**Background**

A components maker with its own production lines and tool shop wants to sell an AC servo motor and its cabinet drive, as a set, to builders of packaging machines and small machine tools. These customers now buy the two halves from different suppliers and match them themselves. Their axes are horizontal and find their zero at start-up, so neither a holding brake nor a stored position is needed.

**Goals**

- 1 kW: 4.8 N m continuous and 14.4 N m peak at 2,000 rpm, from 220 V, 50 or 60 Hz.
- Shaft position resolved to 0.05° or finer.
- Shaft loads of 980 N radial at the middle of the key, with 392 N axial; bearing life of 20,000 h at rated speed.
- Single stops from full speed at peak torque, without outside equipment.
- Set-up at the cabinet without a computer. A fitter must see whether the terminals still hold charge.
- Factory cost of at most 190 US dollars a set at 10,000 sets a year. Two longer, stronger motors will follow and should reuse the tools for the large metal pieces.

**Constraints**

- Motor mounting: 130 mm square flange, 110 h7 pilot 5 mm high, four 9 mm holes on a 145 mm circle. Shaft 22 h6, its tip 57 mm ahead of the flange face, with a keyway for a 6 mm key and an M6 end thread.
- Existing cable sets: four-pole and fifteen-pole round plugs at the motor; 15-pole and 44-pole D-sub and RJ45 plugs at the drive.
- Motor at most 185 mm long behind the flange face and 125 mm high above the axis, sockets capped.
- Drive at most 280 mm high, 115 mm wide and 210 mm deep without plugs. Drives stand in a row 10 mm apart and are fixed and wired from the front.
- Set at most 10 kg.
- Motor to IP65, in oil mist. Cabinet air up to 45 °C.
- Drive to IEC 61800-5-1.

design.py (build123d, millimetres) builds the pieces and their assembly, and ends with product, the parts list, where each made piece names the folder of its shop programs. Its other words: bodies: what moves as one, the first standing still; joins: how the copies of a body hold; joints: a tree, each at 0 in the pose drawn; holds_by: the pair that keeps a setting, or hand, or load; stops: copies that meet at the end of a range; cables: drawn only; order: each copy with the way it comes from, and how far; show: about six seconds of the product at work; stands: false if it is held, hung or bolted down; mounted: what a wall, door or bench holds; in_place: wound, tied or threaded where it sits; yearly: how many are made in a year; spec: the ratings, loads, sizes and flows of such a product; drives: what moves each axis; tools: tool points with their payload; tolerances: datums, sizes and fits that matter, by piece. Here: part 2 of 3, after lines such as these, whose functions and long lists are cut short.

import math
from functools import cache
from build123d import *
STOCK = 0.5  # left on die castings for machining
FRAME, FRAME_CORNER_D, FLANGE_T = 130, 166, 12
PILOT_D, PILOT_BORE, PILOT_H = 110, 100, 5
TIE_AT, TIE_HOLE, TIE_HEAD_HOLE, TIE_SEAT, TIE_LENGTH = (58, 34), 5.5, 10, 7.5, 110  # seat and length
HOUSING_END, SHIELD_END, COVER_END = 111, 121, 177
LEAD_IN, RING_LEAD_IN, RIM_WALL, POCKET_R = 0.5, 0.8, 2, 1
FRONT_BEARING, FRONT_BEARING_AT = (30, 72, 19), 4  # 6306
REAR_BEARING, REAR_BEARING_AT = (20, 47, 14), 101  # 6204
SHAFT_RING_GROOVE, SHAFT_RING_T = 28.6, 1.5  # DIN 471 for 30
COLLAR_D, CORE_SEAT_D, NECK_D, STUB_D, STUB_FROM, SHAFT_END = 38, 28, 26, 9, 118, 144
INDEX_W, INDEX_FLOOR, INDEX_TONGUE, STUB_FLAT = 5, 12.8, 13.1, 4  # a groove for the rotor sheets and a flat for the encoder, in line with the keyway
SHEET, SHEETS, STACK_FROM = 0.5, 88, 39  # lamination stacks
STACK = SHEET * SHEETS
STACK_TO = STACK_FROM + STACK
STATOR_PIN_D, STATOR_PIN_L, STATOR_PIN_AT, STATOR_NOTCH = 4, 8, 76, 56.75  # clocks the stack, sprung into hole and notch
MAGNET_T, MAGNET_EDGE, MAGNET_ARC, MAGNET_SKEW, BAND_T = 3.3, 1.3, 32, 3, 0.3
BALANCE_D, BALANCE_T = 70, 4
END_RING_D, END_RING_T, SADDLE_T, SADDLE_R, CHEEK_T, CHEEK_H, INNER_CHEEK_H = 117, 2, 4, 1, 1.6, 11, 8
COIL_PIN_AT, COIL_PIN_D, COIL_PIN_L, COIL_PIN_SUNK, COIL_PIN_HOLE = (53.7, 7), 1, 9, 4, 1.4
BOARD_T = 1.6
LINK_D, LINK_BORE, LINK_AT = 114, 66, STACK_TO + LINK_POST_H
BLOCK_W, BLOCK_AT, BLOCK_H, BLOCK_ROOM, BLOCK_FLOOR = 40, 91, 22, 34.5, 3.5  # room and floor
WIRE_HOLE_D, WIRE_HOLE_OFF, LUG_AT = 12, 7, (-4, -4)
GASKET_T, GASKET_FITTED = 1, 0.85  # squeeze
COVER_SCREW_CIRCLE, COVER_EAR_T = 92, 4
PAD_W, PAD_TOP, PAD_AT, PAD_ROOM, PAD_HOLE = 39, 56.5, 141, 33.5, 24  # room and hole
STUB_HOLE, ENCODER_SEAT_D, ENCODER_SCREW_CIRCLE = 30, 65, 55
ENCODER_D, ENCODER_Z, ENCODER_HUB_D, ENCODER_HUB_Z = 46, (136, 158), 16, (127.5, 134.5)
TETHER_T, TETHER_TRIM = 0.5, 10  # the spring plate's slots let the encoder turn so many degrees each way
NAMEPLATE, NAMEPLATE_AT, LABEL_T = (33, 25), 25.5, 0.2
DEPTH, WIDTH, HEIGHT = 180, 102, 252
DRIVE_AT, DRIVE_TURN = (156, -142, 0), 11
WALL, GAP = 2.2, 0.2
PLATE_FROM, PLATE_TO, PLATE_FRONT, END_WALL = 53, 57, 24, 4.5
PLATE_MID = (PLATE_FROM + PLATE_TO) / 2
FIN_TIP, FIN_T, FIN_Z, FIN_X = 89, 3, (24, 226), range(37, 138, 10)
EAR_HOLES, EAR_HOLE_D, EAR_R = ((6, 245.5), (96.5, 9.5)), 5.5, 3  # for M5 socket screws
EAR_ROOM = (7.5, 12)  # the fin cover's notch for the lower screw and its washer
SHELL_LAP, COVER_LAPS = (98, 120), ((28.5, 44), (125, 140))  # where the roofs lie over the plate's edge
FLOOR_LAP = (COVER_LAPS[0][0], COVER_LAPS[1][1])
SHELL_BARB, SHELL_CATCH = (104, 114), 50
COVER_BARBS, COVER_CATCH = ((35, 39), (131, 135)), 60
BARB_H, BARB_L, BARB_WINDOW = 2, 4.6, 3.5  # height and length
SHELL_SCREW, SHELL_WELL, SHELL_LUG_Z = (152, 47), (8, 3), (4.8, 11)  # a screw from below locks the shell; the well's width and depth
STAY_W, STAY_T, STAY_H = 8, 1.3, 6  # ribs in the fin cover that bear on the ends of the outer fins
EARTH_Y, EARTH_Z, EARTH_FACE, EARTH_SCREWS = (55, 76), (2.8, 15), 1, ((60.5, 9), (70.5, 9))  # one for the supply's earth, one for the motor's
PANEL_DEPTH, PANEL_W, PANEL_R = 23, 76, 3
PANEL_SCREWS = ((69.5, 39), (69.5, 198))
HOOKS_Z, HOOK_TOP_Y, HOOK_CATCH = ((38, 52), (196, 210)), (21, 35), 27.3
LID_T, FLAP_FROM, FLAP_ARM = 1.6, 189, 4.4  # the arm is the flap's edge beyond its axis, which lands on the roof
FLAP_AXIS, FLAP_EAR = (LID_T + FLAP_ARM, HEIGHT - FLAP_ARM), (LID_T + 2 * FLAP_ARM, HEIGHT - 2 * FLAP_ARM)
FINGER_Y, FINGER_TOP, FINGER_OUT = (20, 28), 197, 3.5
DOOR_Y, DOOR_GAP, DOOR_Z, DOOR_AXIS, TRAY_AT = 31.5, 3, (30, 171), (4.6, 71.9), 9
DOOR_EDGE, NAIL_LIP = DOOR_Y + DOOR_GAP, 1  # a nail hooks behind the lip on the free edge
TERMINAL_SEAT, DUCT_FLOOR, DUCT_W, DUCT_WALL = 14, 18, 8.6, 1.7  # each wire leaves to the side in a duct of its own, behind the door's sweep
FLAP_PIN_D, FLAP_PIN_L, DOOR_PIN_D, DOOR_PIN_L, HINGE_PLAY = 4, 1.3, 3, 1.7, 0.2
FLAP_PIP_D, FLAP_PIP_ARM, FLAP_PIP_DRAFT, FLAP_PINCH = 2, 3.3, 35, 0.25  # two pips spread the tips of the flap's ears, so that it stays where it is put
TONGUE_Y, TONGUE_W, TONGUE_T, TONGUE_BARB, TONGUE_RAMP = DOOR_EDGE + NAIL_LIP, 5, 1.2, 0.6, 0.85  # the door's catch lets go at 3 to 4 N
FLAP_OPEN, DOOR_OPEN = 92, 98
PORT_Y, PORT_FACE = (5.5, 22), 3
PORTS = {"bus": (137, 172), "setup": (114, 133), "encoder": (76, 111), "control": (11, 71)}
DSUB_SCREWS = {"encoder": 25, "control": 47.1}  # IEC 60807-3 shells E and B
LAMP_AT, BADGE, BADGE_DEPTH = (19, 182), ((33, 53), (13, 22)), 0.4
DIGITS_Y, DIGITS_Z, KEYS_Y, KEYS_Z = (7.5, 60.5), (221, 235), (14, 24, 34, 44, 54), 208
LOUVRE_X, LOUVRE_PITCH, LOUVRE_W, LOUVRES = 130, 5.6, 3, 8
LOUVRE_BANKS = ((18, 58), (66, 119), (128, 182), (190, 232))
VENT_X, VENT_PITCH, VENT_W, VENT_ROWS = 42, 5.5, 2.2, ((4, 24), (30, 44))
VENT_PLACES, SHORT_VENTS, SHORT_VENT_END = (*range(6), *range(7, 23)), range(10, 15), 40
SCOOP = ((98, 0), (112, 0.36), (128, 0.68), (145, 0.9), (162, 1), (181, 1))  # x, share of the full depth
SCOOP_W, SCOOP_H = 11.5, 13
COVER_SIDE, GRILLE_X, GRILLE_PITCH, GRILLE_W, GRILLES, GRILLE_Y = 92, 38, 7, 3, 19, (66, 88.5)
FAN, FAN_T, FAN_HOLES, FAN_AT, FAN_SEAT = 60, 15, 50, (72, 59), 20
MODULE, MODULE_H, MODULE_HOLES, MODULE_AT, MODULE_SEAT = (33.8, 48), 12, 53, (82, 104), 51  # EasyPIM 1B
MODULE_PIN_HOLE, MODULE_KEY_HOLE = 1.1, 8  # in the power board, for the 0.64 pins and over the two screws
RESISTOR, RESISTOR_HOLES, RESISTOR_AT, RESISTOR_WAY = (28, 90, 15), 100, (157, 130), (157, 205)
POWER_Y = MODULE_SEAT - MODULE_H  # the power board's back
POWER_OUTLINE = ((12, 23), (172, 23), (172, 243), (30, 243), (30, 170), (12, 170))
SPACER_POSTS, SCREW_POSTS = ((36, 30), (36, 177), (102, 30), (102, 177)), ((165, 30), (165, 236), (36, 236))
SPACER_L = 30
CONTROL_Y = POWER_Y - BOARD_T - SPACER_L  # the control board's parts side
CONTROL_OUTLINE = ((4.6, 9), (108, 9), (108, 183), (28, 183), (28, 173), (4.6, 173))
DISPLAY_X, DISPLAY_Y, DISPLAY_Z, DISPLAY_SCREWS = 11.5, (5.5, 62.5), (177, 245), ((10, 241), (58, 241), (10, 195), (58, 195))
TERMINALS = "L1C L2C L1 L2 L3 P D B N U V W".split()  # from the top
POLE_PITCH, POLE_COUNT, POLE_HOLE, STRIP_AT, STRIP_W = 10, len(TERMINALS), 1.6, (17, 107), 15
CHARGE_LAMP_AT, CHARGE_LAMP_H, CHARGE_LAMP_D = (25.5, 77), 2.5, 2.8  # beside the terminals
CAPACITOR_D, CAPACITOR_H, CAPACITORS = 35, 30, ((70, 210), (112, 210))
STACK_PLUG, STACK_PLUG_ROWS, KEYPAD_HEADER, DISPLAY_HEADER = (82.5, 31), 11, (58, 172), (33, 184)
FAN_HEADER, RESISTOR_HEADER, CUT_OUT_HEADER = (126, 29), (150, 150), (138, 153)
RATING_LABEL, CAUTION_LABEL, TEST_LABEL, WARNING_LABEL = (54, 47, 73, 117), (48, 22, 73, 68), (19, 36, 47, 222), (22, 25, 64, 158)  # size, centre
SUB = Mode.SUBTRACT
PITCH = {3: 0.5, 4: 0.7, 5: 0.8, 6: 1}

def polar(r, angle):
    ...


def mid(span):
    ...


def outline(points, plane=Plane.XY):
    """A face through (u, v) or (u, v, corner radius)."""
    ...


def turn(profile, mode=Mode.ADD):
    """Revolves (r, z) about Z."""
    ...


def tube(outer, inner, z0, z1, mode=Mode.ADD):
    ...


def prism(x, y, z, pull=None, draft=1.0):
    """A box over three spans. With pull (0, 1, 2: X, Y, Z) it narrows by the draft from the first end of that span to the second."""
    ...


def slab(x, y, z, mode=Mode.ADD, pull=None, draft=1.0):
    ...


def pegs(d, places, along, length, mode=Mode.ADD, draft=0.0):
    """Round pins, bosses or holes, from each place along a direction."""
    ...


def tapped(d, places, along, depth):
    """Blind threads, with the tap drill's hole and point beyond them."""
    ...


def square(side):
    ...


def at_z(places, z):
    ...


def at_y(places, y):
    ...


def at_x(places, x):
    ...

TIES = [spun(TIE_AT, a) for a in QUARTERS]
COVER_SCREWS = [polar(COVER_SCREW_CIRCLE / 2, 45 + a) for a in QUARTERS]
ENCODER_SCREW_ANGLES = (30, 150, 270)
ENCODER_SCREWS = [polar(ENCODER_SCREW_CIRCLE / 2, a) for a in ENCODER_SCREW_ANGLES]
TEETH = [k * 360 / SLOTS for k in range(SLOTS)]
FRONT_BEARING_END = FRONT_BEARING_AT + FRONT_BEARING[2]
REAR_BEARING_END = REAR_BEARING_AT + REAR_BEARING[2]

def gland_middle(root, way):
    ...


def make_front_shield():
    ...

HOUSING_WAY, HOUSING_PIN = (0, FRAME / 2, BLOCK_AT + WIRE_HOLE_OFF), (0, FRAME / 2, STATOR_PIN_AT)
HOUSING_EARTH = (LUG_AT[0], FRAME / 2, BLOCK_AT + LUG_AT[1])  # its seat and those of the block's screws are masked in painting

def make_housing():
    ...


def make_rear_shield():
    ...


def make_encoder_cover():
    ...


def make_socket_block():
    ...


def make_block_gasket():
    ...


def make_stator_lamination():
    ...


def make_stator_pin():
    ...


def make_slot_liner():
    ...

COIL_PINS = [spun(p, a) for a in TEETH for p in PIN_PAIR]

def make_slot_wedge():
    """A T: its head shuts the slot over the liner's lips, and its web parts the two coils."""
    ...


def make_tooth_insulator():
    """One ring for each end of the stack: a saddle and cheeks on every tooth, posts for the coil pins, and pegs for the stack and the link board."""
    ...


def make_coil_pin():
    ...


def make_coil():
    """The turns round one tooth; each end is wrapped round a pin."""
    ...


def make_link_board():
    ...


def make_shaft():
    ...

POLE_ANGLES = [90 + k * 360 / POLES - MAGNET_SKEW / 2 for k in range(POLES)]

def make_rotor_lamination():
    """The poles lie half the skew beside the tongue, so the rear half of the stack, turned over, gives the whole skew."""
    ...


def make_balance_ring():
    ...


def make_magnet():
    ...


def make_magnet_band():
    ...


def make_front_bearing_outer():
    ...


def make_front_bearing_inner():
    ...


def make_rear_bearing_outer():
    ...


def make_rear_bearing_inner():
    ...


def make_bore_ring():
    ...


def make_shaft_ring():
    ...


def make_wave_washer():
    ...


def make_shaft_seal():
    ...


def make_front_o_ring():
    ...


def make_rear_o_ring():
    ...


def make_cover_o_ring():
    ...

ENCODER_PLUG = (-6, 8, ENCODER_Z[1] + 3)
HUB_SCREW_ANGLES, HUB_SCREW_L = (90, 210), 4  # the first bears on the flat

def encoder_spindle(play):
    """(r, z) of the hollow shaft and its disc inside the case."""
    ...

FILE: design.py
def make_encoder():
    """The case runs on the hollow shaft in two bearings of its own. A spring plate with three slotted feet keeps it from turning."""
    r, foot, circle = ENCODER_D / 2, SHIELD_END + TETHER_T, ENCODER_SCREW_CIRCLE / 2
    with BuildPart() as part:
        turn([(0, ENCODER_Z[0]), (r, ENCODER_Z[0]), (r, ENCODER_Z[1], 1.5), (0, ENCODER_Z[1])])
        turn(encoder_spindle(0.03), SUB)
        with BuildPart(mode=Mode.PRIVATE) as leg:
            knee = ENCODER_Z[0] - 1
            strip = [(circle + 4, SHIELD_END), (circle + 4, foot), (r, foot), (r, knee), (12, knee), (12, ENCODER_Z[0]), (10, ENCODER_Z[0]), (10, knee - TETHER_T),
                     (r - TETHER_T, knee - TETHER_T), (r - TETHER_T, SHIELD_END)]
            revolve(outline(strip, Plane.XZ).rotate(Axis.Z, -2 * TETHER_TRIM), Axis.Z, 4 * TETHER_TRIM)
            with BuildSketch(Plane.XY.offset(SHIELD_END)):
                SlotArc(Edge.make_circle(circle, start_angle=-TETHER_TRIM, end_angle=TETHER_TRIM), 3.4)
            extrude(amount=TETHER_T, dir=(0, 0, 1), mode=SUB)
        with Locations([Rot(0, 0, a) for a in ENCODER_SCREW_ANGLES]):
            add(leg.part)
        x, y, z = ENCODER_PLUG
        slab((x, x + 8), (y - 8, y + 8), (ENCODER_Z[1], z + 3))
    return part.part


def make_encoder_disc():
    """The hub slides along the stub until the feet lie on their seat, and two set screws lock it there."""
    with BuildPart() as part:
        tube(ENCODER_HUB_D, 0, *ENCODER_HUB_Z)
        turn(encoder_spindle(0))
        bore, mouth = STUB_D / 2 + 0.01, ENCODER_HUB_Z[0]
        turn([(0, mouth), (bore + LEAD_IN, mouth), (bore, mouth + LEAD_IN), (bore, SHAFT_END + 3), (0, SHAFT_END + 3)], SUB)
        for angle in HUB_SCREW_ANGLES:
            pegs(3, [(0, 0, mid(ENCODER_HUB_Z))], (*polar(1, angle), 0), ENCODER_HUB_D, SUB)
    return part.part


LUG_T, LUG_L = 0.8, 11


def make_earth_lug():
    with BuildPart() as part:
        tube(8, 4.3, 0, LUG_T)
        slab((3, LUG_L), (-1.6, 1.6), (0, LUG_T))
        slab((6, LUG_L), (-1.6, 1.6), (0, 3))
    return part.part


def label(size, oval=False):
    with BuildPart() as part:
        with BuildSketch():
            Ellipse(size[0] / 2, size[1] / 2) if oval else RectangleRounded(*size[:2], 1.5)
        extrude(amount=LABEL_T)
    return part.part


def make_nameplate():
    return label(NAMEPLATE)


# ---------------------------------------------------------------- screws
def cap_screw(d, length):
    head, key = {3: (5.5, 2.5), 4: (7, 3), 5: (8.5, 4)}[d]
    with BuildPart() as part:
        turn([(0, -length), (0.38 * d, -length), (d / 2, 0.12 * d - length), (d / 2, 0), (head / 2, 0), (head / 2, 0.9 * d), (head / 2 - 0.08 * d, d), (0, d)])
        with BuildSketch(Plane.XY.offset(d)):
            RegularPolygon(key / 2, 6, major_radius=False)
        extrude(amount=-0.55 * d, mode=SUB)
    return part.part


def pan_screw(d, length):
    head, high = {2.2: (4, 1.8), 3: (5.6, 2.4), 4: (8, 3.1)}[d]
    point = (0.38 * d, 0.12 * d) if d in PITCH else (0.1 * d, 0.8 * d)
    with BuildPart() as part:
        turn([(0, -length), (point[0], -length), (d / 2, point[1] - length), (d / 2, 0), (head / 2, 0), (head / 2, high, 0.55 * high), (0, high)])
        arm, slit = (-0.27 * head, 0.27 * head), (-0.06 * head, 0.06 * head)
        slab(arm, slit, (0.4 * high, high), SUB)
        slab(slit, arm, (0.4 * high, high), SUB)
    return part.part


WASHERS = {3: ((7, 0.5), (5.2, 0.8)), 4: ((9, 0.8), (7, 1))}  # plain and spring washer: across, thick


def washers_high(d):
    return sum(thick for _, thick in WASHERS[d])


def washer_screw(d, length):
    """A pan head screw with captive washers, which bear on Z = 0."""
    (plain, thick), (spring, _) = WASHERS[d]
    with BuildPart() as part:
        with Locations((0, 0, washers_high(d))):
            add(pan_screw(d, length))
        tube(plain, 0, 0, thick)
        tube(spring, 0, thick, washers_high(d))
    return part.part


def make_socket_screw():
    return washer_screw(3, 10)


def make_set_screw():
    with BuildPart() as part:
        turn([(0, -HUB_SCREW_L), (1.15, -HUB_SCREW_L), (1.5, 0.36 - HUB_SCREW_L), (1.5, 0), (0, 0)])
        with BuildSketch():
            RegularPolygon(0.75, 6, major_radius=False)
        extrude(amount=-1.56, mode=SUB)
    return part.part


def make_tie_screw():
    return cap_screw(5, TIE_LENGTH)


def make_cap_screw():
    return cap_screw(4, 10)


def make_long_screw():
    return pan_screw(3, 10)


def make_screw():
    return pan_screw(3, 8)


def make_fan_screw():
    return pan_screw(3, 20)


def make_lug_screw():
    return pan_screw(4, 6)


def make_earth_screw():
    return washer_screw(4, 8)


def make_display_screw():
    return pan_screw(2.2, 6.5)


# ---------------------------------------------------------------- drive: heat sink chassis
BACK_FACE = DEPTH - END_WALL
LEDGE = HEIGHT - WALL - 0.3
MODULE_SCREWS = [(MODULE_AT[0], MODULE_AT[1] + side * MODULE_HOLES / 2) for side in (-1, 1)]
RESISTOR_SCREWS = [(RESISTOR_AT[0], RESISTOR_AT[1] + side * RESISTOR_HOLES / 2) for side in (-1, 1)]
FAN_SCREWS = [(FAN_AT[0] + side * FAN_HOLES / 2, FAN_AT[1] + FAN_HOLES / 2) for side in (-1, 1)]
FAN_X = (FAN_AT[0] - FAN / 2 - 0.5, FAN_AT[0] + FAN / 2 + 0.5)
POSTS = SPACER_POSTS + SCREW_POSTS
MODULE_PAD = ((MODULE_AT[0] - 19, MODULE_AT[0] + 19), (MODULE_AT[1] - 34, MODULE_AT[1] + 34))
POST_TAP_DEPTH, WAY_D, EARTH_BAY = 8, 10, EARTH_Z[1] + 3
UPSIDE_DOWN = Plane.XY.offset(HEIGHT / 2)
WELL_X = (SHELL_SCREW[0] - SHELL_WELL[0] / 2, SHELL_SCREW[0] + SHELL_WELL[0] / 2)
BARBS = [(SHELL_BARB, SHELL_CATCH, -1), *((span, COVER_CATCH, 1) for span in COVER_BARBS)]


@cache
def heat_sink_casting():
    full = (0, HEIGHT)
    with BuildPart() as part:
        slab((PLATE_FRONT, DEPTH - 1), (PLATE_FROM, PLATE_TO), full)
        slab((BACK_FACE, DEPTH + 2), (PLATE_MID, WIDTH), full, pull=1, draft=0.8)
        slab((BACK_FACE, DEPTH + 2), (PLATE_MID, 0), full, pull=1, draft=0.8)
        slab((BACK_FACE - 1, DEPTH + 3), (-1, WALL + GAP), (-1, HEIGHT - SCOOP_H + 0.5), SUB)
        slab((PLATE_FRONT - 2, PLATE_FRONT + END_WALL), (PLATE_MID, FIN_TIP), full, pull=1, draft=0.8)
        slab((0, PLATE_FRONT), (0, WIDTH), full, SUB)
        extrude(outline([(PLATE_FRONT, PLATE_MID), (PLATE_FRONT + 0.7, FIN_TIP), (PLATE_FRONT, FIN_TIP)]), EARTH_BAY, mode=SUB)  # draft behind the earth tab
        slab((DEPTH, DEPTH + 3), (0, WIDTH), full, SUB)
        ends = part.edges().filter_by(lambda edge: edge.length < 2 * END_WALL and abs((edge % 0.5).X) > 0.9).group_by(Axis.Y)
        fillet([ends[0].sort_by(Axis.Z)[-1], *ends[-1]], EAR_R)
        for lap in (SHELL_LAP, *COVER_LAPS):
            slab(lap, (PLATE_FROM, PLATE_TO), (LEDGE - 0.4, HEIGHT), SUB)
        slab(FLOOR_LAP, (PLATE_FROM, PLATE_TO), (0, HEIGHT - LEDGE + 0.4), SUB)
        slab(WELL_X, (PLATE_FROM, SHELL_SCREW[1] - 4.5), SHELL_LUG_Z, pull=1)
        slab(FAN_X, (PLATE_FROM, PLATE_TO), (0, FAN_SEAT + GAP), SUB)
        for x in FIN_X:
            slab((x - FIN_T / 2, x + FIN_T / 2), (PLATE_TO, FIN_TIP), FIN_Z, pull=1, draft=1.1)
        for x, _ in FAN_SCREWS:
            slab((x - 4, x + 4), (PLATE_TO, FIN_TIP), (FAN_SEAT - 2, FAN_SEAT + 12), pull=1, draft=1.1)
        slab(FAN_X, (PLATE_TO, FIN_TIP), (10, FAN_SEAT), SUB)
        for _, z in PANEL_SCREWS:
            slab((PLATE_FRONT + 1, PLATE_FRONT + 7), (PLATE_TO, PANEL_SCREWS[0][0] + 5), (z - 4.5, z + 4.5), pull=1, draft=2)
        slab((EARTH_FACE - 1, EARTH_FACE + 6.5), EARTH_Y, EARTH_Z, pull=1, draft=1.2)
        slab((EARTH_FACE + 2, PLATE_FRONT + 2), (PLATE_MID, PLATE_MID + 4), EARTH_Z, pull=1, draft=1.2)
        slab((-1, EARTH_FACE), EARTH_Y, (0, 20), SUB)
        with BuildPart(mode=Mode.PRIVATE) as barbs:
            for (x0, x1), catch, way in BARBS:
                root, tip, crest = PLATE_MID - way * 2, catch + way * BARB_L, LEDGE + BARB_H
                side = [(root, LEDGE - 0.4), (catch, LEDGE), (catch, crest), (catch + way * 0.6, crest), (tip, LEDGE - 0.3), (tip, LEDGE - 2.6), (root, LEDGE - 3.4)]
                extrude(outline(side, Plane.YZ.offset(x0 + GAP)), x1 - x0 - 2 * GAP)
        add([barbs.part, barbs.part.mirror(UPSIDE_DOWN)])
        slab(MODULE_PAD[0], (PLATE_FROM, MODULE_SEAT - STOCK), MODULE_PAD[1], pull=1, draft=5)
        pegs(8, at_y(POSTS, PLATE_FROM), (0, -1, 0), PLATE_FROM - POWER_Y + STOCK, draft=1.8)
        pegs(11, at_y(MODULE_SCREWS, PLATE_TO), (0, 1, 0), 3, draft=5)
        pegs(3.1, at_y(MODULE_SCREWS, PLATE_TO + 3), (0, -1, 0), PLATE_TO + 3 - MODULE_SEAT + STOCK, SUB, 1.8)
        pegs(WAY_D + 0.3, at_y([RESISTOR_WAY], PLATE_TO), (0, -1, 0), PLATE_TO - PLATE_FROM, SUB, 4)
    return part.part


def make_heat_sink():
    with BuildPart() as part:
        add(heat_sink_casting())
        slab(MODULE_PAD[0], (MODULE_SEAT - 1, MODULE_SEAT), MODULE_PAD[1], SUB)
        pegs(10, at_y(POSTS, POWER_Y), (0, -1, 0), 1, SUB)
        tapped(3, at_y(POSTS, POWER_Y), (0, 1, 0), POST_TAP_DEPTH)
        pegs(4, at_y(MODULE_SCREWS, MODULE_SEAT), (0, 1, 0), 9, SUB)
        pegs(3, at_y(RESISTOR_SCREWS, PLATE_FROM), (0, 1, 0), PLATE_TO - PLATE_FROM, SUB)
        tapped(3, at_z(FAN_SCREWS, FAN_SEAT), (0, 0, 1), 6.5)
        pegs(3, at_x(PANEL_SCREWS, PLATE_FRONT), (1, 0, 0), 7, SUB)
        pegs(3, at_z([SHELL_SCREW], 0), (0, 0, 1), SHELL_LUG_Z[1], SUB)
        pegs(4, at_x(EARTH_SCREWS, EARTH_FACE), (1, 0, 0), 7, SUB)
        pegs(EAR_HOLE_D, at_x(EAR_HOLES, BACK_FACE), (1, 0, 0), END_WALL, SUB)
    return part.part


# ---------------------------------------------------------------- drive: case
SHELL_FRONT, SHELL_REAR, SHELL_RIM = PANEL_DEPTH + GAP, BACK_FACE - GAP, PLATE_FROM - GAP
COVER_FRONT, COVER_RIM, COVER_LIP = PLATE_FRONT + END_WALL + GAP, PLATE_TO + GAP, PLATE_FROM + GAP


def scoop(grow):
    """The hollow that lets a driver reach the upper mounting screw; grow adds the wall."""
    sections = []
    for x, share in SCOOP:
        y, z = share * SCOOP_W + 0.6 * (1 - share) + grow, HEIGHT - share * SCOOP_H - 0.6 * (1 - share) - grow
        sections.append(outline([(y - 30, z - 1.5), (y, z + 0.5, 4 + grow), (y, z + 30), (y - 30, z + 30)], Plane.YZ.offset(x)).outer_wire())
    return Solid.make_loft(sections)


def channel(x, side, rim):
    """The room inside a shell: open toward the rim, with half a degree of draft on roof and floor."""
    way = math.copysign(1, rim - side)
    root, lip = side + way * WALL, rim + way * 10
    thick, thin = WALL + 0.25, WALL + 0.25 - abs(lip - root) * math.tan(math.radians(0.55))
    return Solid.extrude(outline([(root, thick, 1), (lip, thin), (lip, HEIGHT - thin), (root, HEIGHT - thick, 1)], Plane.YZ.offset(x[0])), (x[1] - x[0], 0, 0))


@cache
def shell_room():
    return channel((0, DEPTH + 20), 0, SHELL_RIM) - scoop(WALL)


def scoop_depth(x):
    (x0, a), (x1, b) = next(pair for pair in zip(((0, 0), *SCOOP), SCOOP) if pair[1][0] >= x)
    return SCOOP_W * (a + (b - a) * (x - x0) / (x1 - x0))


def vents(places, z):
    """Slots (x, y span, width) through a roof or floor."""
    with BuildSketch(Plane.XY.offset(z[0])) as sketch:
        for x, y, width in places:
            with Locations((x, mid(y))):
                Rectangle(width, y[1] - y[0])
    extrude(sketch.sketch, z[1] - z[0], mode=SUB)


ROOF, FLOOR = (HEIGHT - 3, HEIGHT), (0, 3)
WELL_HOLE = Solid.make_cylinder(1.7, SHELL_LUG_Z[0] + 1, Plane(origin=(*SHELL_SCREW, 0)))
WELL_ROOM = prism(WELL_X, (WALL + 1, PLATE_TO), (0, SHELL_WELL[1]), 2, 3)


@cache
def make_case_shell():
    with BuildPart() as part:
        extrude(outline([(0, 0, 1.5), (PLATE_TO, 0), (PLATE_TO, HEIGHT), (0, HEIGHT, 1.5)], Plane.YZ.offset(SHELL_FRONT)), DEPTH - SHELL_FRONT)
        add(scoop(0), mode=SUB)
        add(shell_room(), mode=SUB)
        slab((SHELL_REAR, DEPTH), (WALL, PLATE_TO), (0, HEIGHT), SUB)
        slab((SHELL_REAR, DEPTH), (0, WALL), (HEIGHT - SCOOP_H + 0.3, HEIGHT), SUB)
        for x in ((0, FLOOR_LAP[0] + GAP), (FLOOR_LAP[1] - GAP, DEPTH)):
            slab(x, (SHELL_RIM, PLATE_TO), FLOOR, SUB)
        for x in ((0, SHELL_LAP[0] + GAP), (SHELL_LAP[1] - GAP, DEPTH)):
            slab(x, (SHELL_RIM, PLATE_TO), ROOF, SUB)
        rise = (PLATE_FROM - WALL) * math.tan(math.radians(1))
        slab((WELL_X[0] - 2.5, WELL_X[1] + 2.5), (WALL, SHELL_RIM), (0.5, SHELL_LUG_Z[0] + rise), pull=1)
        add([WELL_ROOM, WELL_HOLE], mode=SUB)
        with BuildSketch(Plane.XZ):
            for bank in LOUVRE_BANKS:
                with Locations([(LOUVRE_X + k * LOUVRE_PITCH, mid(bank)) for k in range(LOUVRES)]):
                    SlotOverall(bank[1] - bank[0], LOUVRE_W, rotation=90)
            with Locations([(HOOK_CATCH + 1.4, mid(z)) for z in HOOKS_Z]):
                Rectangle(3, HOOKS_Z[0][1] - HOOKS_Z[0][0] + 2 * GAP)
        extrude(amount=-WALL, mode=SUB)
        places, (outer, inner) = {k: VENT_X + k * VENT_PITCH for k in VENT_PLACES}, VENT_ROWS
        window = SHELL_CATCH - BARB_WINDOW
        latch = [(mid(SHELL_BARB), (window, SHELL_CATCH + 0.1), SHELL_BARB[1] - SHELL_BARB[0]), *((mid(SHELL_BARB) + side * 8.5, (window, PLATE_TO), 1.2) for side in (-1, 1))]
        vents([(x, (outer[0] + scoop_depth(x), outer[1]), VENT_W) for x in places.values()], ROOF)
        vents([(x, (inner[0], SHORT_VENT_END) if k in SHORT_VENTS else inner, VENT_W) for k, x in places.items()], ROOF)
        vents([*latch, (HOOK_CATCH + 1.4, (HOOK_TOP_Y[0] - GAP, HOOK_TOP_Y[1] + GAP), 3)], ROOF)
        vents([*latch, *((x, y, VENT_W) for x in places.values() for y in VENT_ROWS if x < WELL_X[0] - 5)], FLOOR)
    return part.part


@cache
def fin_cover_room():
    return channel((0, DEPTH + 20), COVER_SIDE, COVER_RIM)


@cache
def make_fin_cover():
    with BuildPart() as part:
        extrude(outline([(COVER_LIP, 0), (COVER_SIDE, 0, 1.5), (COVER_SIDE, HEIGHT, 1.5), (COVER_LIP, HEIGHT)], Plane.YZ.offset(COVER_FRONT)), SHELL_REAR - COVER_FRONT)
        add(fin_cover_room(), mode=SUB)
        for x, z in (((0, DEPTH), FLOOR), ((COVER_LAPS[0][1] - GAP, COVER_LAPS[1][0] + GAP), ROOF), ((COVER_LAPS[1][1] - GAP, DEPTH), ROOF)):
            slab(x, (COVER_LIP, COVER_RIM), z, SUB)
        inner, ear = COVER_SIDE - WALL, EAR_HOLES[1][1]
        slab((BACK_FACE - EAR_ROOM[0], DEPTH), (inner - 1, COVER_SIDE), (ear - EAR_ROOM[1] / 2, ear + EAR_ROOM[1] / 2), SUB)
        for x in (FIN_X[0], FIN_X[-1]):
            for end, way in ((FIN_Z[0] + 0.3, -1), (FIN_Z[1] - 0.3, 1)):
                slab((x - STAY_W / 2, x + STAY_W / 2), (inner, inner - STAY_H), sorted((end, end + way * STAY_T)), pull=1)
                slab((x - STAY_T / 2, x + STAY_T / 2), (inner, inner - STAY_H), sorted((end + way * STAY_T / 2, end + way * STAY_W)), pull=1)
        slots = [(GRILLE_X + k * GRILLE_PITCH, GRILLE_Y, GRILLE_W) for k in range(GRILLES)]
        windows = [(mid(x), (COVER_CATCH - 0.1, COVER_CATCH + BARB_WINDOW), x[1] - x[0]) for x in COVER_BARBS]
        for z in (ROOF, FLOOR):
            vents(slots + windows, z)
    return part.part


@cache
def panel_skin():
    with BuildPart() as part:
        slab((PANEL_DEPTH, 0), (0, PANEL_W), (0, HEIGHT), pull=0, draft=0.6)
        fillet(part.edges().filter_by(Axis.Z).group_by(Axis.X)[0].sort_by(Axis.Y)[0], PANEL_R)
    return part.part


KEY_FACE = LID_T + GAP
EAR_T, EAR_GAP, CHEEK = LID_T + 0.25, 0.25, 1.8
DOOR_PINS = [((*DOOR_AXIS, DOOR_Z[0]), (0, 0, 1)), ((*DOOR_AXIS, DOOR_Z[1]), (0, 0, -1))]
FLAP_PINS = [((FLAP_AXIS[0], EAR_T + GAP, FLAP_AXIS[1]), (0, -1, 0)), ((FLAP_AXIS[0], PANEL_W - EAR_T - GAP, FLAP_AXIS[1]), (0, 1, 0))]
FLAP_PIP_OFFSET = Vector(FLAP_PIP_ARM, 0, 0).rotate(Axis.Y, FLAP_OPEN / 2)
FLAP_EYES = [Solid.make_cylinder((FLAP_PIN_D + HINGE_PLAY) / 2, CHEEK + 2, Plane(origin=Vector(place) - Vector(way) * CHEEK, z_dir=way)) for place, way in FLAP_PINS]
EAR_BAYS = [((0, FLAP_EAR[0] + 0.3), (y, y + way * 3), (FLAP_EAR[1] - 0.5, HEIGHT)) for (_, y, _), (_, way, _) in FLAP_PINS]
PIN_WINDOWS = [prism((TRAY_AT + 2.5, x), (y - 2.5, y + DOOR_PIN_D / 2 + 0.2), sorted((z - way * 0.3, z + way * 2.7)), 0) for (x, y, z), (_, _, way) in DOOR_PINS]
EARTH_NOTCHES = [prism((-1, depth), (y, PANEL_W + 2), (-2, EARTH_Z[1] + 0.5), 0) for depth, y in ((EARTH_FACE + 8, EARTH_Y[0] - 0.5), (PANEL_DEPTH + 1, PANEL_W - WALL - 0.8))]
STRIP_Z = (STRIP_AT[1] - POLE_COUNT * POLE_PITCH / 2 - 0.6, STRIP_AT[1] + POLE_COUNT * POLE_PITCH / 2 + 0.6)
POLES_Z = [STRIP_AT[1] + ((POLE_COUNT - 1) / 2 - k) * POLE_PITCH for k in range(POLE_COUNT)]
STRIP_Y, DUCTS_Z = (POWER_Y - 0.5, POWER_Y + STRIP_W + 0.5), (POLES_Z[-1] - DUCT_W / 2, POLES_Z[0] + DUCT_W / 2)
STRIP_WINDOW = prism((TRAY_AT, PANEL_DEPTH), STRIP_Y, (STRIP_Z[0] - 0.4, STRIP_Z[1] + 0.4), 0, -3)
TRAY_BACK, TONGUE_Z = TRAY_AT + 2, (mid(DOOR_Z) - TONGUE_W / 2, mid(DOOR_Z) + TONGUE_W / 2)
KEEPER_Z = (TONGUE_Z[0] - 1, TONGUE_Z[1] + 1)
HOOK_T, HOOK_BARB, HOOK_END = 1.3, 0.8, HOOK_CATCH + 4.5
KEY_FLOOR, KEY_WELL = 5, ((KEYS_Y[0] - 6, KEYS_Y[-1] + 6), (KEYS_Z - 6, KEYS_Z + 6))


def hook(inner, root):
    """(x, depth under the case's skin) of a snap arm; inner is the shell's wall there."""
    arm = inner + 0.1
    return [(root, 1.8), (PANEL_DEPTH, 1.8), (PANEL_DEPTH, arm), (HOOK_CATCH, arm), (HOOK_CATCH, inner - HOOK_BARB), (HOOK_CATCH + 0.6, inner - HOOK_BARB), (HOOK_CATCH + 2.8, arm), (HOOK_END, arm + 0.2),
            (HOOK_END, arm + HOOK_T - 0.1), (root, arm + HOOK_T + 0.2)]


@cache
def make_front_panel():
    inside = ((WALL, PANEL_W - WALL), (WALL, HEIGHT - WALL))
    with BuildPart() as part:
        add(panel_skin())
        slab((PANEL_DEPTH, WALL), *inside, SUB, pull=0, draft=0.6)
        # keypad bay behind the flap
        slab((WALL - 0.5, KEY_FACE + WALL), (1.5, PANEL_W - 1.5), (FLAP_FROM - WALL, HEIGHT - 1.5))
        slab((WALL - 0.5, FLAP_AXIS[0]), (1.5, PANEL_W - 1.5), (FLAP_AXIS[1] + 1.4, HEIGHT - 1.5))
        bay = [(-1, FLAP_FROM), (KEY_FACE, FLAP_FROM), (KEY_FACE, HEIGHT - GAP, FLAP_ARM - GAP), (FLAP_AXIS[0] + 0.5, HEIGHT - GAP), (FLAP_AXIS[0] + 0.5, HEIGHT + 1), (-1, HEIGHT + 1)]
        extrude(outline(bay, Plane.XZ), -PANEL_W, mode=SUB)
        for (_, y, _), (_, way, _) in FLAP_PINS:
            span = tuple(sorted((y + way * 0.3, y - way * CHEEK)))
            slab((KEY_FACE + WALL - GAP, FLAP_EAR[0] + WALL), span, (FLAP_EAR[1] - WALL, HEIGHT - 1.5), pull=0, draft=0.6)
        add([prism(*bay) for bay in EAR_BAYS], mode=SUB)
        for place, way in FLAP_PINS:
            pegs(FLAP_PIP_D, [Vector(place) + FLAP_PIP_OFFSET], way, EAR_GAP + FLAP_PINCH, draft=FLAP_PIP_DRAFT)
        add(FLAP_EYES, mode=SUB)
        slab((0, 8), DIGITS_Y, DIGITS_Z, SUB)
        slab((KEY_FACE + WALL, KEY_FLOOR + 2), *((a - 2, b + 2) for a, b in KEY_WELL), pull=0, draft=10)
        slab((KEY_FACE, KEY_FLOOR), *KEY_WELL, SUB, pull=0, draft=10)
        pegs(4.2, at_x([(y, KEYS_Z) for y in KEYS_Y], KEY_FLOOR), (1, 0, 0), 2, SUB)
        pegs(3.2, at_x([LAMP_AT], 0), (1, 0, 0), WALL, SUB)
        pegs(4.8, at_x(DISPLAY_SCREWS, KEY_FACE + WALL), (1, 0, 0), DISPLAY_X - KEY_FACE - WALL, draft=1)
        pegs(1.8, at_x(DISPLAY_SCREWS, DISPLAY_X), (-1, 0, 0), 7, SUB, 0.5)
        # terminal bay behind the door
        slab((1, TRAY_BACK), (DOOR_Y - 2, PANEL_W - 1.5), (DOOR_Z[0] - 2, DOOR_Z[1] + 2), pull=0, draft=0.6)
        slab((0, TRAY_AT), (DOOR_Y, PANEL_W + 2), DOOR_Z, SUB, pull=0, draft=0.6)
        add(PIN_WINDOWS, mode=SUB)
        for z in (mid(DOOR_Z) - 30, mid(DOOR_Z) + 30):
            slab((TRAY_AT, LID_T), (DOOR_Y - 1, TONGUE_Y + 1.5), (z - 0.7, z + 0.7), pull=0)
        slab((TRAY_BACK, DUCT_FLOOR + 2), (STRIP_Y[0], PANEL_W - 1.5), (DUCTS_Z[0] - DUCT_WALL, DUCTS_Z[1] + DUCT_WALL), pull=0, draft=0.6)
        add([prism((TRAY_AT, DUCT_FLOOR), (STRIP_Y[0], PANEL_W + 2), (z - DUCT_W / 2, z + DUCT_W / 2), 0, 0.6) for z in POLES_Z], mode=SUB)
        add(STRIP_WINDOW, mode=SUB)
        pegs(CHARGE_LAMP_D + 1.6, [(TRAY_BACK, POWER_Y - BOARD_T - CHARGE_LAMP_H, CHARGE_LAMP_AT[1])], (-1, 0, 0), TRAY_BACK - TRAY_AT, SUB, 10)
        keeper = [(TRAY_AT, TONGUE_Y - 1.3), (TRAY_BACK - 0.5, TONGUE_Y), (TRAY_BACK, TONGUE_Y), (TRAY_BACK, POWER_Y), (TRAY_AT, POWER_Y)]
        extrude(outline(keeper, Plane.XY.offset(KEEPER_Z[0])), KEEPER_Z[1] - KEEPER_Z[0], mode=SUB)
        for place, way in DOOR_PINS:
            pegs(DOOR_PIN_D, [Vector(place) - Vector(way) * 0.5], way, DOOR_PIN_L + 0.5)
        for (y, z), start in zip(PANEL_SCREWS, (TRAY_AT, KEY_FACE)):
            pegs(10, [(start, y, z)], (1, 0, 0), PLATE_FRONT - start, draft=1)
            pegs(7, [(start, y, z)], (1, 0, 0), PLATE_FRONT - start - 2, SUB, 1)
            pegs(3.4, [(start, y, z)], (1, 0, 0), PLATE_FRONT, SUB)
        # ports and earth tab
        slab((WALL, WALL + 2), (PORT_Y[1], PORT_Y[1] + 1.3), (PORTS["control"][0], PORTS["bus"][1]))
        for span in PORTS.values():
            slab((0, WALL), PORT_Y, span, SUB)
        for z in (mid((PORTS[a][1], PORTS[b][0])) for a, b in (("control", "encoder"), ("encoder", "setup"))):  # ribs behind the control board
            slab((WALL, PANEL_DEPTH - 8), (1.5, CONTROL_Y - BOARD_T + 0.02), (z - 0.7, z + 0.7), pull=0, draft=0.55)
        add(EARTH_NOTCHES, mode=SUB)
        slab((0, BADGE_DEPTH), *BADGE, SUB)
        # snap arms that reach into the case shell
        for z in HOOKS_Z:
            arm = extrude(outline(hook(WALL, WALL - GAP), Plane.XY.offset(z[0])), z[1] - z[0], mode=Mode.PRIVATE)
            add(arm & prism((0, HOOK_END), (0, 10), z, 0, 0.55))
        side = outline([(x, HEIGHT - deep) for x, deep in hook(WALL + 0.1, KEY_FACE + WALL - GAP)], Plane.XZ.offset(-HOOK_TOP_Y[1]))
        add(extrude(side, HOOK_TOP_Y[1] - HOOK_TOP_Y[0], mode=Mode.PRIVATE) & prism((0, HOOK_END), HOOK_TOP_Y, (HEIGHT - 10, HEIGHT), 0, 0.55))
    return part.part


FINGER_CORE = prism((LID_T, -1), (FINGER_Y[0] + LID_T, FINGER_Y[1] - LID_T), (FLAP_FROM + GAP + LID_T, FINGER_TOP - 2.5), 0, 5)


@cache
def make_keypad_flap():
    with BuildPart() as part:
        slab((0, LID_T), (0, PANEL_W), (FLAP_FROM + GAP, HEIGHT))
        ear = [(0, FLAP_EAR[1]), (FLAP_EAR[0], FLAP_EAR[1], FLAP_ARM - GAP), (FLAP_EAR[0], HEIGHT, FLAP_ARM - GAP), (0, HEIGHT)]
        for y in (0, PANEL_W - EAR_T):
            extrude(outline(ear, Plane.XZ.offset(-y)), -EAR_T)
        add(panel_skin(), mode=Mode.INTERSECT)
        slab((FLAP_EAR[0], LID_T), (EAR_T - 0.1, PANEL_W - EAR_T + 0.1), (FLAP_FROM, HEIGHT + 1), SUB, pull=0, draft=0.7)
        with BuildSketch(Plane.XZ.offset(-FINGER_Y[1])), Locations((0, FLAP_FROM + GAP)):
            Ellipse(FINGER_OUT, FINGER_TOP - FLAP_FROM - GAP)
        tab = extrude(amount=FINGER_Y[1] - FINGER_Y[0], mode=Mode.PRIVATE)
        add(tab & prism((0, -FINGER_OUT - 1), FINGER_Y, (FLAP_FROM + GAP, FINGER_TOP + 1), 0, 2))
        add(FINGER_CORE, mode=SUB)
        for place, way in FLAP_PINS:
            pegs(FLAP_PIN_D, [Vector(place) + Vector(way) * (EAR_GAP + 0.5)], -Vector(way), FLAP_PIN_L + 0.5)
    return part.part


@cache
def make_terminal_door():
    z0, z1, (x, y) = DOOR_Z[0] + 0.3, DOOR_Z[1] - 0.3, DOOR_AXIS
    with BuildPart() as part:
        slab((0, LID_T), (DOOR_EDGE, PANEL_W - 0.3), (z0, z1))
        slab((LID_T / 2, LID_T), (DOOR_EDGE, DOOR_EDGE + NAIL_LIP), (z0, z1), SUB)
        ear = [(1, y - 3.3), (x + 3.2, y - 3.2, 3.1), (x + 3.2, y + 3.2, 3.1), (1, y + 3.3)]
        for z in (z0, z1 - LID_T):
            extrude(outline(ear, Plane.XY.offset(z)), LID_T)
        pegs(DOOR_PIN_D + HINGE_PLAY, [(x, y, z0)], (0, 0, 1), z1 - z0, SUB)
        crest = TRAY_BACK + TONGUE_RAMP
        side = [(1, 0), (TRAY_BACK, 0), (crest, -TONGUE_BARB), (crest + 0.3, -TONGUE_BARB), (crest + 1.4, 0.1), (crest + 1.4, 0.6), (TRAY_BACK, TONGUE_T - 0.1), (1, TONGUE_T + 0.1)]
        tongue = extrude(outline([(u, TONGUE_Y + v) for u, v in side], Plane.XY.offset(TONGUE_Z[0])), TONGUE_W, mode=Mode.PRIVATE)
        add(tongue & prism((0, crest + 2), (DOOR_Y, POWER_Y), TONGUE_Z, 0))
    return part.part


def make_rating_label():
    return label(RATING_LABEL)


def make_caution_label():
    return label(CAUTION_LABEL)


def make_test_label():
    return label(TEST_LABEL, oval=True)


def make_warning_label():
    return label(WARNING_LABEL)

# ---------------------------------------------------------------- drive: boards and what they carry
# The power board and the insulating sheet have the drive's X and Z as X and Y; the control board has X and -Z, the display board -Y and Z.
def board(corners, holes, thick=BOARD_T):
    with BuildPart() as part:
        extrude(outline([(*c, 1.5) for c in corners]), thick)
        for d, places in holes:
            pegs(d, at_z(places, 0), (0, 0, 1), thick, SUB)
    return part.part


def make_power_board():
    x, z = MODULE_AT
    guides = [(x + a * 14, z + b * 21.25) for a, b in square(2)]
    leads = [(cx + side * 5, cz) for cx, cz in CAPACITORS for side in (-1, 1)]
    return board(POWER_OUTLINE, [(3.2, POSTS), (WAY_D, [RESISTOR_WAY]), (2.3, guides), (6, [(x, z - 9.6)]), (MODULE_KEY_HOLE, MODULE_SCREWS), (2, leads), (POLE_HOLE, [(STRIP_AT[0], z) for z in POLES_Z]),
                                 (1.7, [(RESISTOR_HEADER[0] + side * 3.96, RESISTOR_HEADER[1]) for side in (-1, 1)])])


JACK_PEG_X, JACK_PEGS, DSUB_LOCK_X = PORT_FACE + 5.5, {"bus": 28.45, "setup": 12.7}, CONTROL_OUTLINE[0][0] + 10.89


def make_control_board():
    pegs_at = [(JACK_PEG_X, side * apart / 2 - mid(PORTS[port])) for port, apart in JACK_PEGS.items() for side in (-1, 1)]
    shields_at = [(JACK_PEG_X + 3.43, side * (apart / 2 + 1.78) - mid(PORTS[port])) for port, apart in JACK_PEGS.items() for side in (-1, 1)]
    locks_at = [(DSUB_LOCK_X, side * apart / 2 - mid(PORTS[port])) for port, apart in DSUB_SCREWS.items() for side in (-1, 1)]
    return board([(x, -z) for x, z in CONTROL_OUTLINE], [(3.2, [(x, -z) for x, z in SPACER_POSTS] + locks_at), (3.25, pegs_at), (1.57, shields_at)])


DISPLAY_OUTLINE = [(-y, z) for y, z in ((DISPLAY_Y[1], DISPLAY_Z[0]), (DISPLAY_Y[0], DISPLAY_Z[0]), (DISPLAY_Y[0], DISPLAY_Z[1]), (DISPLAY_Y[1], DISPLAY_Z[1]))]


def make_display_board():
    return board(DISPLAY_OUTLINE, [(2.4, [(-y, z) for y, z in DISPLAY_SCREWS])])


FILM_T = 0.5
FILM_OUTLINE = ((26, 22), (174, 22), (174, 244), (26, 244))
FILM_WINDOW = [(x, z) for x, z in ((MODULE_PAD[0][0] - 1, MODULE_PAD[1][0] - 1), (MODULE_PAD[0][1] + 1, MODULE_PAD[1][0] - 1), (MODULE_PAD[0][1] + 1, MODULE_PAD[1][1] + 1), (MODULE_PAD[0][0] - 1, MODULE_PAD[1][1] + 1))]
FILM_HOLES = [(8.6, POSTS), (WAY_D + 2.5, [RESISTOR_WAY]), (5, RESISTOR_SCREWS)]


def make_insulating_sheet():
    with BuildPart() as part:
        add(board(FILM_OUTLINE, FILM_HOLES, FILM_T))
        extrude(outline([(*c, 1.5) for c in FILM_WINDOW]), FILM_T, mode=SUB)
    return part.part


def make_power_module():
    with BuildPart() as part:
        with BuildSketch():
            RectangleRounded(*MODULE, 2)
        extrude(amount=MODULE_H)
        with BuildSketch():
            SlotOverall(MODULE_HOLES + 10, 10, rotation=90)
        extrude(amount=2)
        places = at_z([(0, side * MODULE_HOLES / 2) for side in (-1, 1)], 0)
        pegs(9, [Vector(p) + (0, 0, 2) for p in places], (0, 0, 1), MODULE_H, SUB)
        pegs(4.4, places, (0, 0, 1), 2, SUB)
    return part.part


def make_bus_capacitor():
    r = CAPACITOR_D / 2
    with BuildPart() as part:
        turn([(0, 0), (r, 0), (r, 3), (r - 0.8, 4), (r, 5), (r, CAPACITOR_H, 1.5), (r - 4, CAPACITOR_H), (r - 4, CAPACITOR_H - 0.3), (0, CAPACITOR_H - 0.3)])
    return part.part


def make_terminal_strip():
    """Screws to the front. A jumper from P to D feeds the built-in braking resistor; it is taken out when an outside one goes from P to B."""
    y, linked = (POWER_Y, POWER_Y + STRIP_W), [POLES_Z[TERMINALS.index(name)] for name in "DP"]
    jumper = (TERMINAL_SEAT - 0.8, TERMINAL_SEAT)
    with BuildPart() as part:
        slab((3, STRIP_AT[0] + 4), y, STRIP_Z)
        for z in POLES_Z:
            slab((3, TERMINAL_SEAT), (y[0] + 1.5, y[1]), (z - DUCT_W / 2, z + DUCT_W / 2), SUB)
        slab((jumper[0] - 1, TERMINAL_SEAT), (y[1] - 2.5, y[1]), linked, SUB)
        slab(jumper, (y[1] - 2.5, y[1]), linked)
        for z in linked:
            slab(jumper, (y[0] + 4, y[1]), (z - 3.5, z + 3.5))
        with Locations([Plane(origin=(jumper[z not in linked], mid(y) + 0.7, z), z_dir=(-1, 0, 0)) for z in POLES_Z]):
            add(pan_screw(4, 4))
    return part.part


CUT_OUT_L, CUT_OUT_H = 20, 4


def make_braking_resistor():
    """With its thermal cut-out on its back."""
    w, length, high = RESISTOR
    with BuildPart() as part:
        extrude(outline([(-w / 2, 0), (w / 2, 0), (w / 2, high, 2), (-w / 2, high, 2)], Plane.XZ.offset(-length / 2)), length)
        with BuildSketch():
            RectangleRounded(w, RESISTOR_HOLES + 9, 2)
            with Locations([(0, side * RESISTOR_HOLES / 2) for side in (-1, 1)]):
                Circle(1.8, mode=SUB)
        extrude(amount=4)
        slab((-4, 4), (-CUT_OUT_L / 2, CUT_OUT_L / 2), (high, high + CUT_OUT_H))
    return part.part


def make_fan():
    with BuildPart() as part:
        with BuildSketch():
            RectangleRounded(FAN, FAN, 4)
            Circle(FAN / 2 - 1.5, mode=SUB)
            with Locations(square(FAN_HOLES)):
                Circle(1.75, mode=SUB)
        extrude(amount=FAN_T)
        with BuildSketch(Plane.XY.offset(FAN_T - 2)):
            Circle(13)
            with PolarLocations(20.5, 4, 45):
                Rectangle(18, 3)
        extrude(amount=2)
        tube(25, 0, 1, FAN_T - 2)
        with PolarLocations(19.5, 7), Locations(Location((0, 0, 6.5), (40, 0, 0))):
            Box(15.5, 13, 0.9)
    return part.part


def make_spacer():
    with BuildPart() as part:
        with BuildSketch():
            RegularPolygon(2.75, 6, major_radius=False)
        extrude(amount=SPACER_L)
        tube(3, 0, -8, 0)
        pegs(3, [(0, 0, SPACER_L)], (0, 0, -1), 9, SUB)
    return part.part


# The ports stand on the control board: X from their face to the rear, Z up from the board.
JACK_PITCH, JACK_DEPTH, JACK_H = 15.75, 15.8, 13.5


def jack(count, latch_up):
    """Shielded 8P8C sockets to IEC 60603-7."""
    half = count * JACK_PITCH / 2 + 0.1
    with BuildPart() as part:
        slab((0, JACK_DEPTH), (-half, half), (0, JACK_H))
        for y in (JACK_PITCH * (k - (count - 1) / 2) for k in range(count)):
            for wide, z in ((11.9, (4.6, 11.6)), (6.3, (2.9, 4.6)), (4.1, (1.2, 2.9))):
                slab((0, 14), (y - wide / 2, y + wide / 2), [JACK_H - v for v in z] if latch_up else z, SUB)
    return part.part


def make_bus_jack():
    return jack(2, False)


def make_setup_jack():
    return jack(1, True)


def d_sub(screws, rows):
    """A high-density socket with two jack screws; its flange lies on the board's edge."""
    axis, wide = 6.3, screws - 8.7
    with BuildPart() as part:
        slab((-0.4, 15.3), (-screws / 2 - 2.9, screws / 2 + 2.9), (0, 2 * axis))
        shell = [(-wide / 2 + 1.2, axis - 3.9, 2), (wide / 2 - 1.2, axis - 3.9, 2), (wide / 2 + 0.2, axis + 3.9, 2), (-wide / 2 - 0.2, axis + 3.9, 2)]
        extrude(outline(shell, Plane.YZ.offset(-6.4)), 6)
        with BuildSketch(Plane.YZ.offset(-5.4)), Locations([(side * screws / 2, axis) for side in (-1, 1)]):
            RegularPolygon(2.4, 6, major_radius=False)
            Circle(1.3, mode=SUB)
        extrude(amount=5)
        pins = [((k - (count - 1) / 2) * 2.29 + shift, axis + (1 - row) * 1.98) for row, (count, shift) in enumerate(rows) for k in range(count)]
        pegs(1.1, at_x(pins, -6.4), (1, 0, 0), 4, SUB)
    return part.part


def make_encoder_port():
    return d_sub(DSUB_SCREWS["encoder"], ((5, 0.55), (5, -0.55), (5, 0.55)))


def make_control_port():
    return d_sub(DSUB_SCREWS["control"], ((15, 0.55), (15, -0.55), (14, 0)))


HEADER_H, PLUG_H = 9, 13


def header(length, width):
    """A keyed header with its plug in."""
    with BuildPart() as part:
        slab((-length / 2, length / 2), (-width / 2, width / 2), (0, HEADER_H))
        slab((1.2 - length / 2, length / 2 - 1.2), (1.2 - width / 2, width / 2 - 1.2), (HEADER_H, PLUG_H))
        slab((-1, 1), (0, width / 2), (HEADER_H, HEADER_H + 2))
    return part.part


STACK_GRID, STACK_SOCKET_H = 2.54, 8.5
STACK_PINS = [((k - (STACK_PLUG_ROWS - 1) / 2) * STACK_GRID, side * STACK_GRID / 2) for k in range(STACK_PLUG_ROWS) for side in (-1, 1)]
STACK_BODY = ((-STACK_PLUG_ROWS * STACK_GRID / 2, STACK_PLUG_ROWS * STACK_GRID / 2), (-STACK_GRID, STACK_GRID))


def make_stacking_socket():
    with BuildPart() as part:
        slab(*STACK_BODY, (0, STACK_SOCKET_H))
        pegs(1, at_z(STACK_PINS, STACK_SOCKET_H), (0, 0, -1), 7, SUB)
        pegs(2, at_z(STACK_PINS, STACK_SOCKET_H), (0, 0, -1), 0.7, SUB, 40)
    return part.part


def make_stacking_header():
    mouth = SPACER_L - STACK_SOCKET_H
    with BuildPart() as part:
        for z in (0, mouth - 1 - STACK_GRID):
            slab(*STACK_BODY, (z, z + STACK_GRID))
        pegs(0.64, at_z(STACK_PINS, 0), (0, 0, 1), mouth + 5)
    return part.part


def make_keypad_header():
    return header(20.3, 8.9)


def make_fan_header():
    return header(7.4, 5.8)


def make_resistor_header():
    return header(11.8, 8.5)


def make_cut_out_header():
    return header(9.9, 5.8)


def bush(hole, wall):
    """A rubber grommet: its flange lies on Z = 0, and its bead springs out behind the wall."""
    r = hole / 2
    with BuildPart() as part:
        turn([(r - 1.2, -wall - 1.1), (r - 0.3, -wall - 1.1), (r + 0.6, -wall), (r + 0.2, -wall), (r + 0.2, 0), (r + 1.2, 0), (r + 1.2, 1, 0.4), (r - 1.2, 1, 0.6)])
    return part.part


def make_lead_bush():
    return bush(WIRE_HOLE_D, 6.5)


def make_resistor_bush():
    return bush(WAY_D, PLATE_TO - PLATE_FROM)


def make_power_lamp():
    with BuildPart() as part:
        tube(4, 0, 0, DISPLAY_X - WALL - 0.5)
        turn([(0, 0), (1.5, 0), (1.5, DISPLAY_X + 0.6, 1.45), (0, DISPLAY_X + 0.6)])
    return part.part


def make_charge_lamp():
    """Its light guide reaches forward through the tray, so that nothing live comes near the front."""
    with BuildPart() as part:
        slab((-2.5, 2.5), (-2.3, 2.3), (0, 2 * CHARGE_LAMP_H))
        pegs(CHARGE_LAMP_D, [(0, 0, CHARGE_LAMP_H)], (-1, 0, 0), CHARGE_LAMP_AT[0] - TRAY_AT + 1)
    return part.part


# ---------------------------------------------------------------- places
MOTOR = Plane(origin=(0, 0, FRAME / 2), x_dir=(0, 1, 0), z_dir=(1, 0, 0)).location
DRIVE = Location(DRIVE_AT, (0, 0, DRIVE_TURN))


def motor(z=0.0, angle=0.0):
    return MOTOR * Location((0, 0, z), (0, 0, angle))


def standing(frame, origin, up, x_dir=None):
    return frame * Plane(origin=origin, x_dir=x_dir, z_dir=up).location


def on_motor(height, z):
    return standing(MOTOR, (0, height, z), (0, 1, 0), (1, 0, 0))


TURNED_OVER = Rot(0, 180, 0)
HUB_SCREWS = [standing(MOTOR, (*polar(tip + HUB_SCREW_L, a), mid(ENCODER_HUB_Z)), (*polar(1, a), 0)) for a, tip in zip(HUB_SCREW_ANGLES, (STUB_FLAT, STUB_D / 2))]
SQUEEZED = Pos(0, 0, (GASKET_FITTED - GASKET_T) / 2)
BLOCK = on_motor(FRAME / 2 + GASKET_FITTED, BLOCK_AT)
SOCKET_SEATS = [BLOCK * Pos(0, 0, BLOCK_H), on_motor(PAD_TOP, PAD_AT)]
SOCKETS = [seat * Pos(0, 0, GASKET_FITTED) for seat in SOCKET_SEATS]
LUG = standing(MOTOR, HOUSING_EARTH, (0, 1, 0), (1, 0, 0))
POWER = standing(DRIVE, (0, POWER_Y, 0), (0, -1, 0), (1, 0, 0))
CONTROL = standing(DRIVE, (0, CONTROL_Y - BOARD_T, 0), (0, 1, 0), (1, 0, 0))
DISPLAY = standing(DRIVE, (DISPLAY_X + BOARD_T, 0, 0), (-1, 0, 0), (0, -1, 0))
SIDE = standing(DRIVE, (0, 0, 0), (0, -1, 0), (1, 0, 0))
FRONT = standing(DRIVE, (0, 0, 0), (-1, 0, 0), (0, -1, 0))
BRAKE = standing(DRIVE, (RESISTOR_AT[0], PLATE_TO, RESISTOR_AT[1]), (0, 1, 0), (1, 0, 0))


def on_power(place):
    return POWER * Pos(*place, BOARD_T)


def on_control(x, z):
    return CONTROL * Pos(x, -z, BOARD_T)


CUT_OUT_PLUG = on_power(CUT_OUT_HEADER) * Rot(0, 0, 90)


def copies(piece, places):
    return [place * piece for place in places]


if __name__ == "__main__":
    screw, long_screw, cap = make_screw(), make_long_screw(), make_cap_screw()
    assembly = Compound(children=[
        MOTOR * make_housing(),  # Housing-1
        MOTOR * make_front_shield(),  # Front shield-1
        MOTOR * make_rear_shield(),  # Rear shield-1
        MOTOR * make_encoder_cover(),  # Encoder cover-1
        *copies(make_stator_lamination(), [motor(STACK_FROM + k * SHEET) for k in range(SHEETS)]),  # Stator lamination
        *copies(make_slot_liner(), [motor(STACK_FROM, a) for a in TEETH]),  # Slot liner
        *copies(make_slot_wedge(), [motor(STACK_FROM, a) for a in TEETH]),  # Slot wedge
        *copies(make_tooth_insulator(), [motor(STACK_TO), motor(STACK_FROM) * TURNED_OVER]),  # Tooth insulator
        *copies(make_coil_pin(), [MOTOR * Pos(p) for p in at_z(COIL_PINS, STACK_TO + CHEEK_H - COIL_PIN_SUNK)]),  # Coil pin
        *copies(make_coil(), [motor(STACK_FROM, a) for a in TEETH]),  # Stator coil
        motor(LINK_AT) * make_link_board(),  # Link board-1
        on_motor(STATOR_NOTCH, STATOR_PIN_AT) * make_stator_pin(),  # Stator pin-1
        MOTOR * make_shaft(),  # Shaft-1
        *copies(make_rotor_lamination(), [motor(STACK_FROM + k * SHEET) if k < SHEETS / 2 else motor(STACK_FROM + (k + 1) * SHEET) * TURNED_OVER for k in range(SHEETS)]),  # Rotor lamination
        *copies(make_balance_ring(), [motor(STACK_FROM - BALANCE_T), motor(STACK_TO)]),  # Balance ring
        *copies(make_magnet(), [motor(STACK_FROM + row * STACK / 2, a + row * MAGNET_SKEW) for row in (0, 1) for a in POLE_ANGLES]),  # Rotor magnet
        motor(STACK_FROM) * make_magnet_band(),  # Rotor band-1
        motor(FRONT_BEARING_AT) * make_front_bearing_outer(),  # Front bearing outer ring-1
        motor(FRONT_BEARING_AT) * make_front_bearing_inner(),  # Front bearing inner ring-1
        motor(REAR_BEARING_AT) * make_rear_bearing_outer(),  # Rear bearing outer ring-1
        motor(REAR_BEARING_AT) * make_rear_bearing_inner(),  # Rear bearing inner ring-1
        motor(FRONT_BEARING_END) * make_bore_ring(),  # Bore circlip-1
        motor(FRONT_BEARING_AT - SHAFT_RING_T) * make_shaft_ring(),  # Shaft circlip-1
        motor(REAR_BEARING_END) * make_wave_washer(),  # Wave washer-1
        motor(-PILOT_H) * make_shaft_seal(),  # Shaft seal-1
        motor(gland_middle(FLANGE_T, 1)) * make_front_o_ring(),  # Front O-ring-1
        motor(gland_middle(HOUSING_END, -1)) * make_rear_o_ring(),  # Rear O-ring-1
        motor(gland_middle(SHIELD_END, 1)) * make_cover_o_ring(),  # Cover O-ring-1
        *copies(make_tie_screw(), [standing(MOTOR, p, (0, 0, -1)) for p in at_z(TIES, TIE_SEAT)]),  # Tie screw
        MOTOR * make_encoder(),  # Encoder-1
        MOTOR * make_encoder_disc(),  # Encoder disc-1
        *copies(make_set_screw(), HUB_SCREWS),  # Disc screw
        *copies(screw, [MOTOR * Pos(p) for p in at_z(ENCODER_SCREWS, SHIELD_END + TETHER_T)]),  # Encoder screw
        *copies(cap, [MOTOR * Pos(p) for p in at_z(COVER_SCREWS, SHIELD_END + COVER_EAR_T)]),  # Cover screw
        on_motor(FRAME / 2, BLOCK_AT) * SQUEEZED * make_block_gasket(),  # Block gasket-1
        BLOCK * make_socket_block(),  # Socket block-1
        on_motor(*HOUSING_WAY[1:]) * make_lead_bush(),  # Lead bush-1
        LUG * make_earth_lug(),  # Earth lug-1
        LUG * Pos(0, 0, LUG_T) * make_lug_screw(),  # Lug screw-1
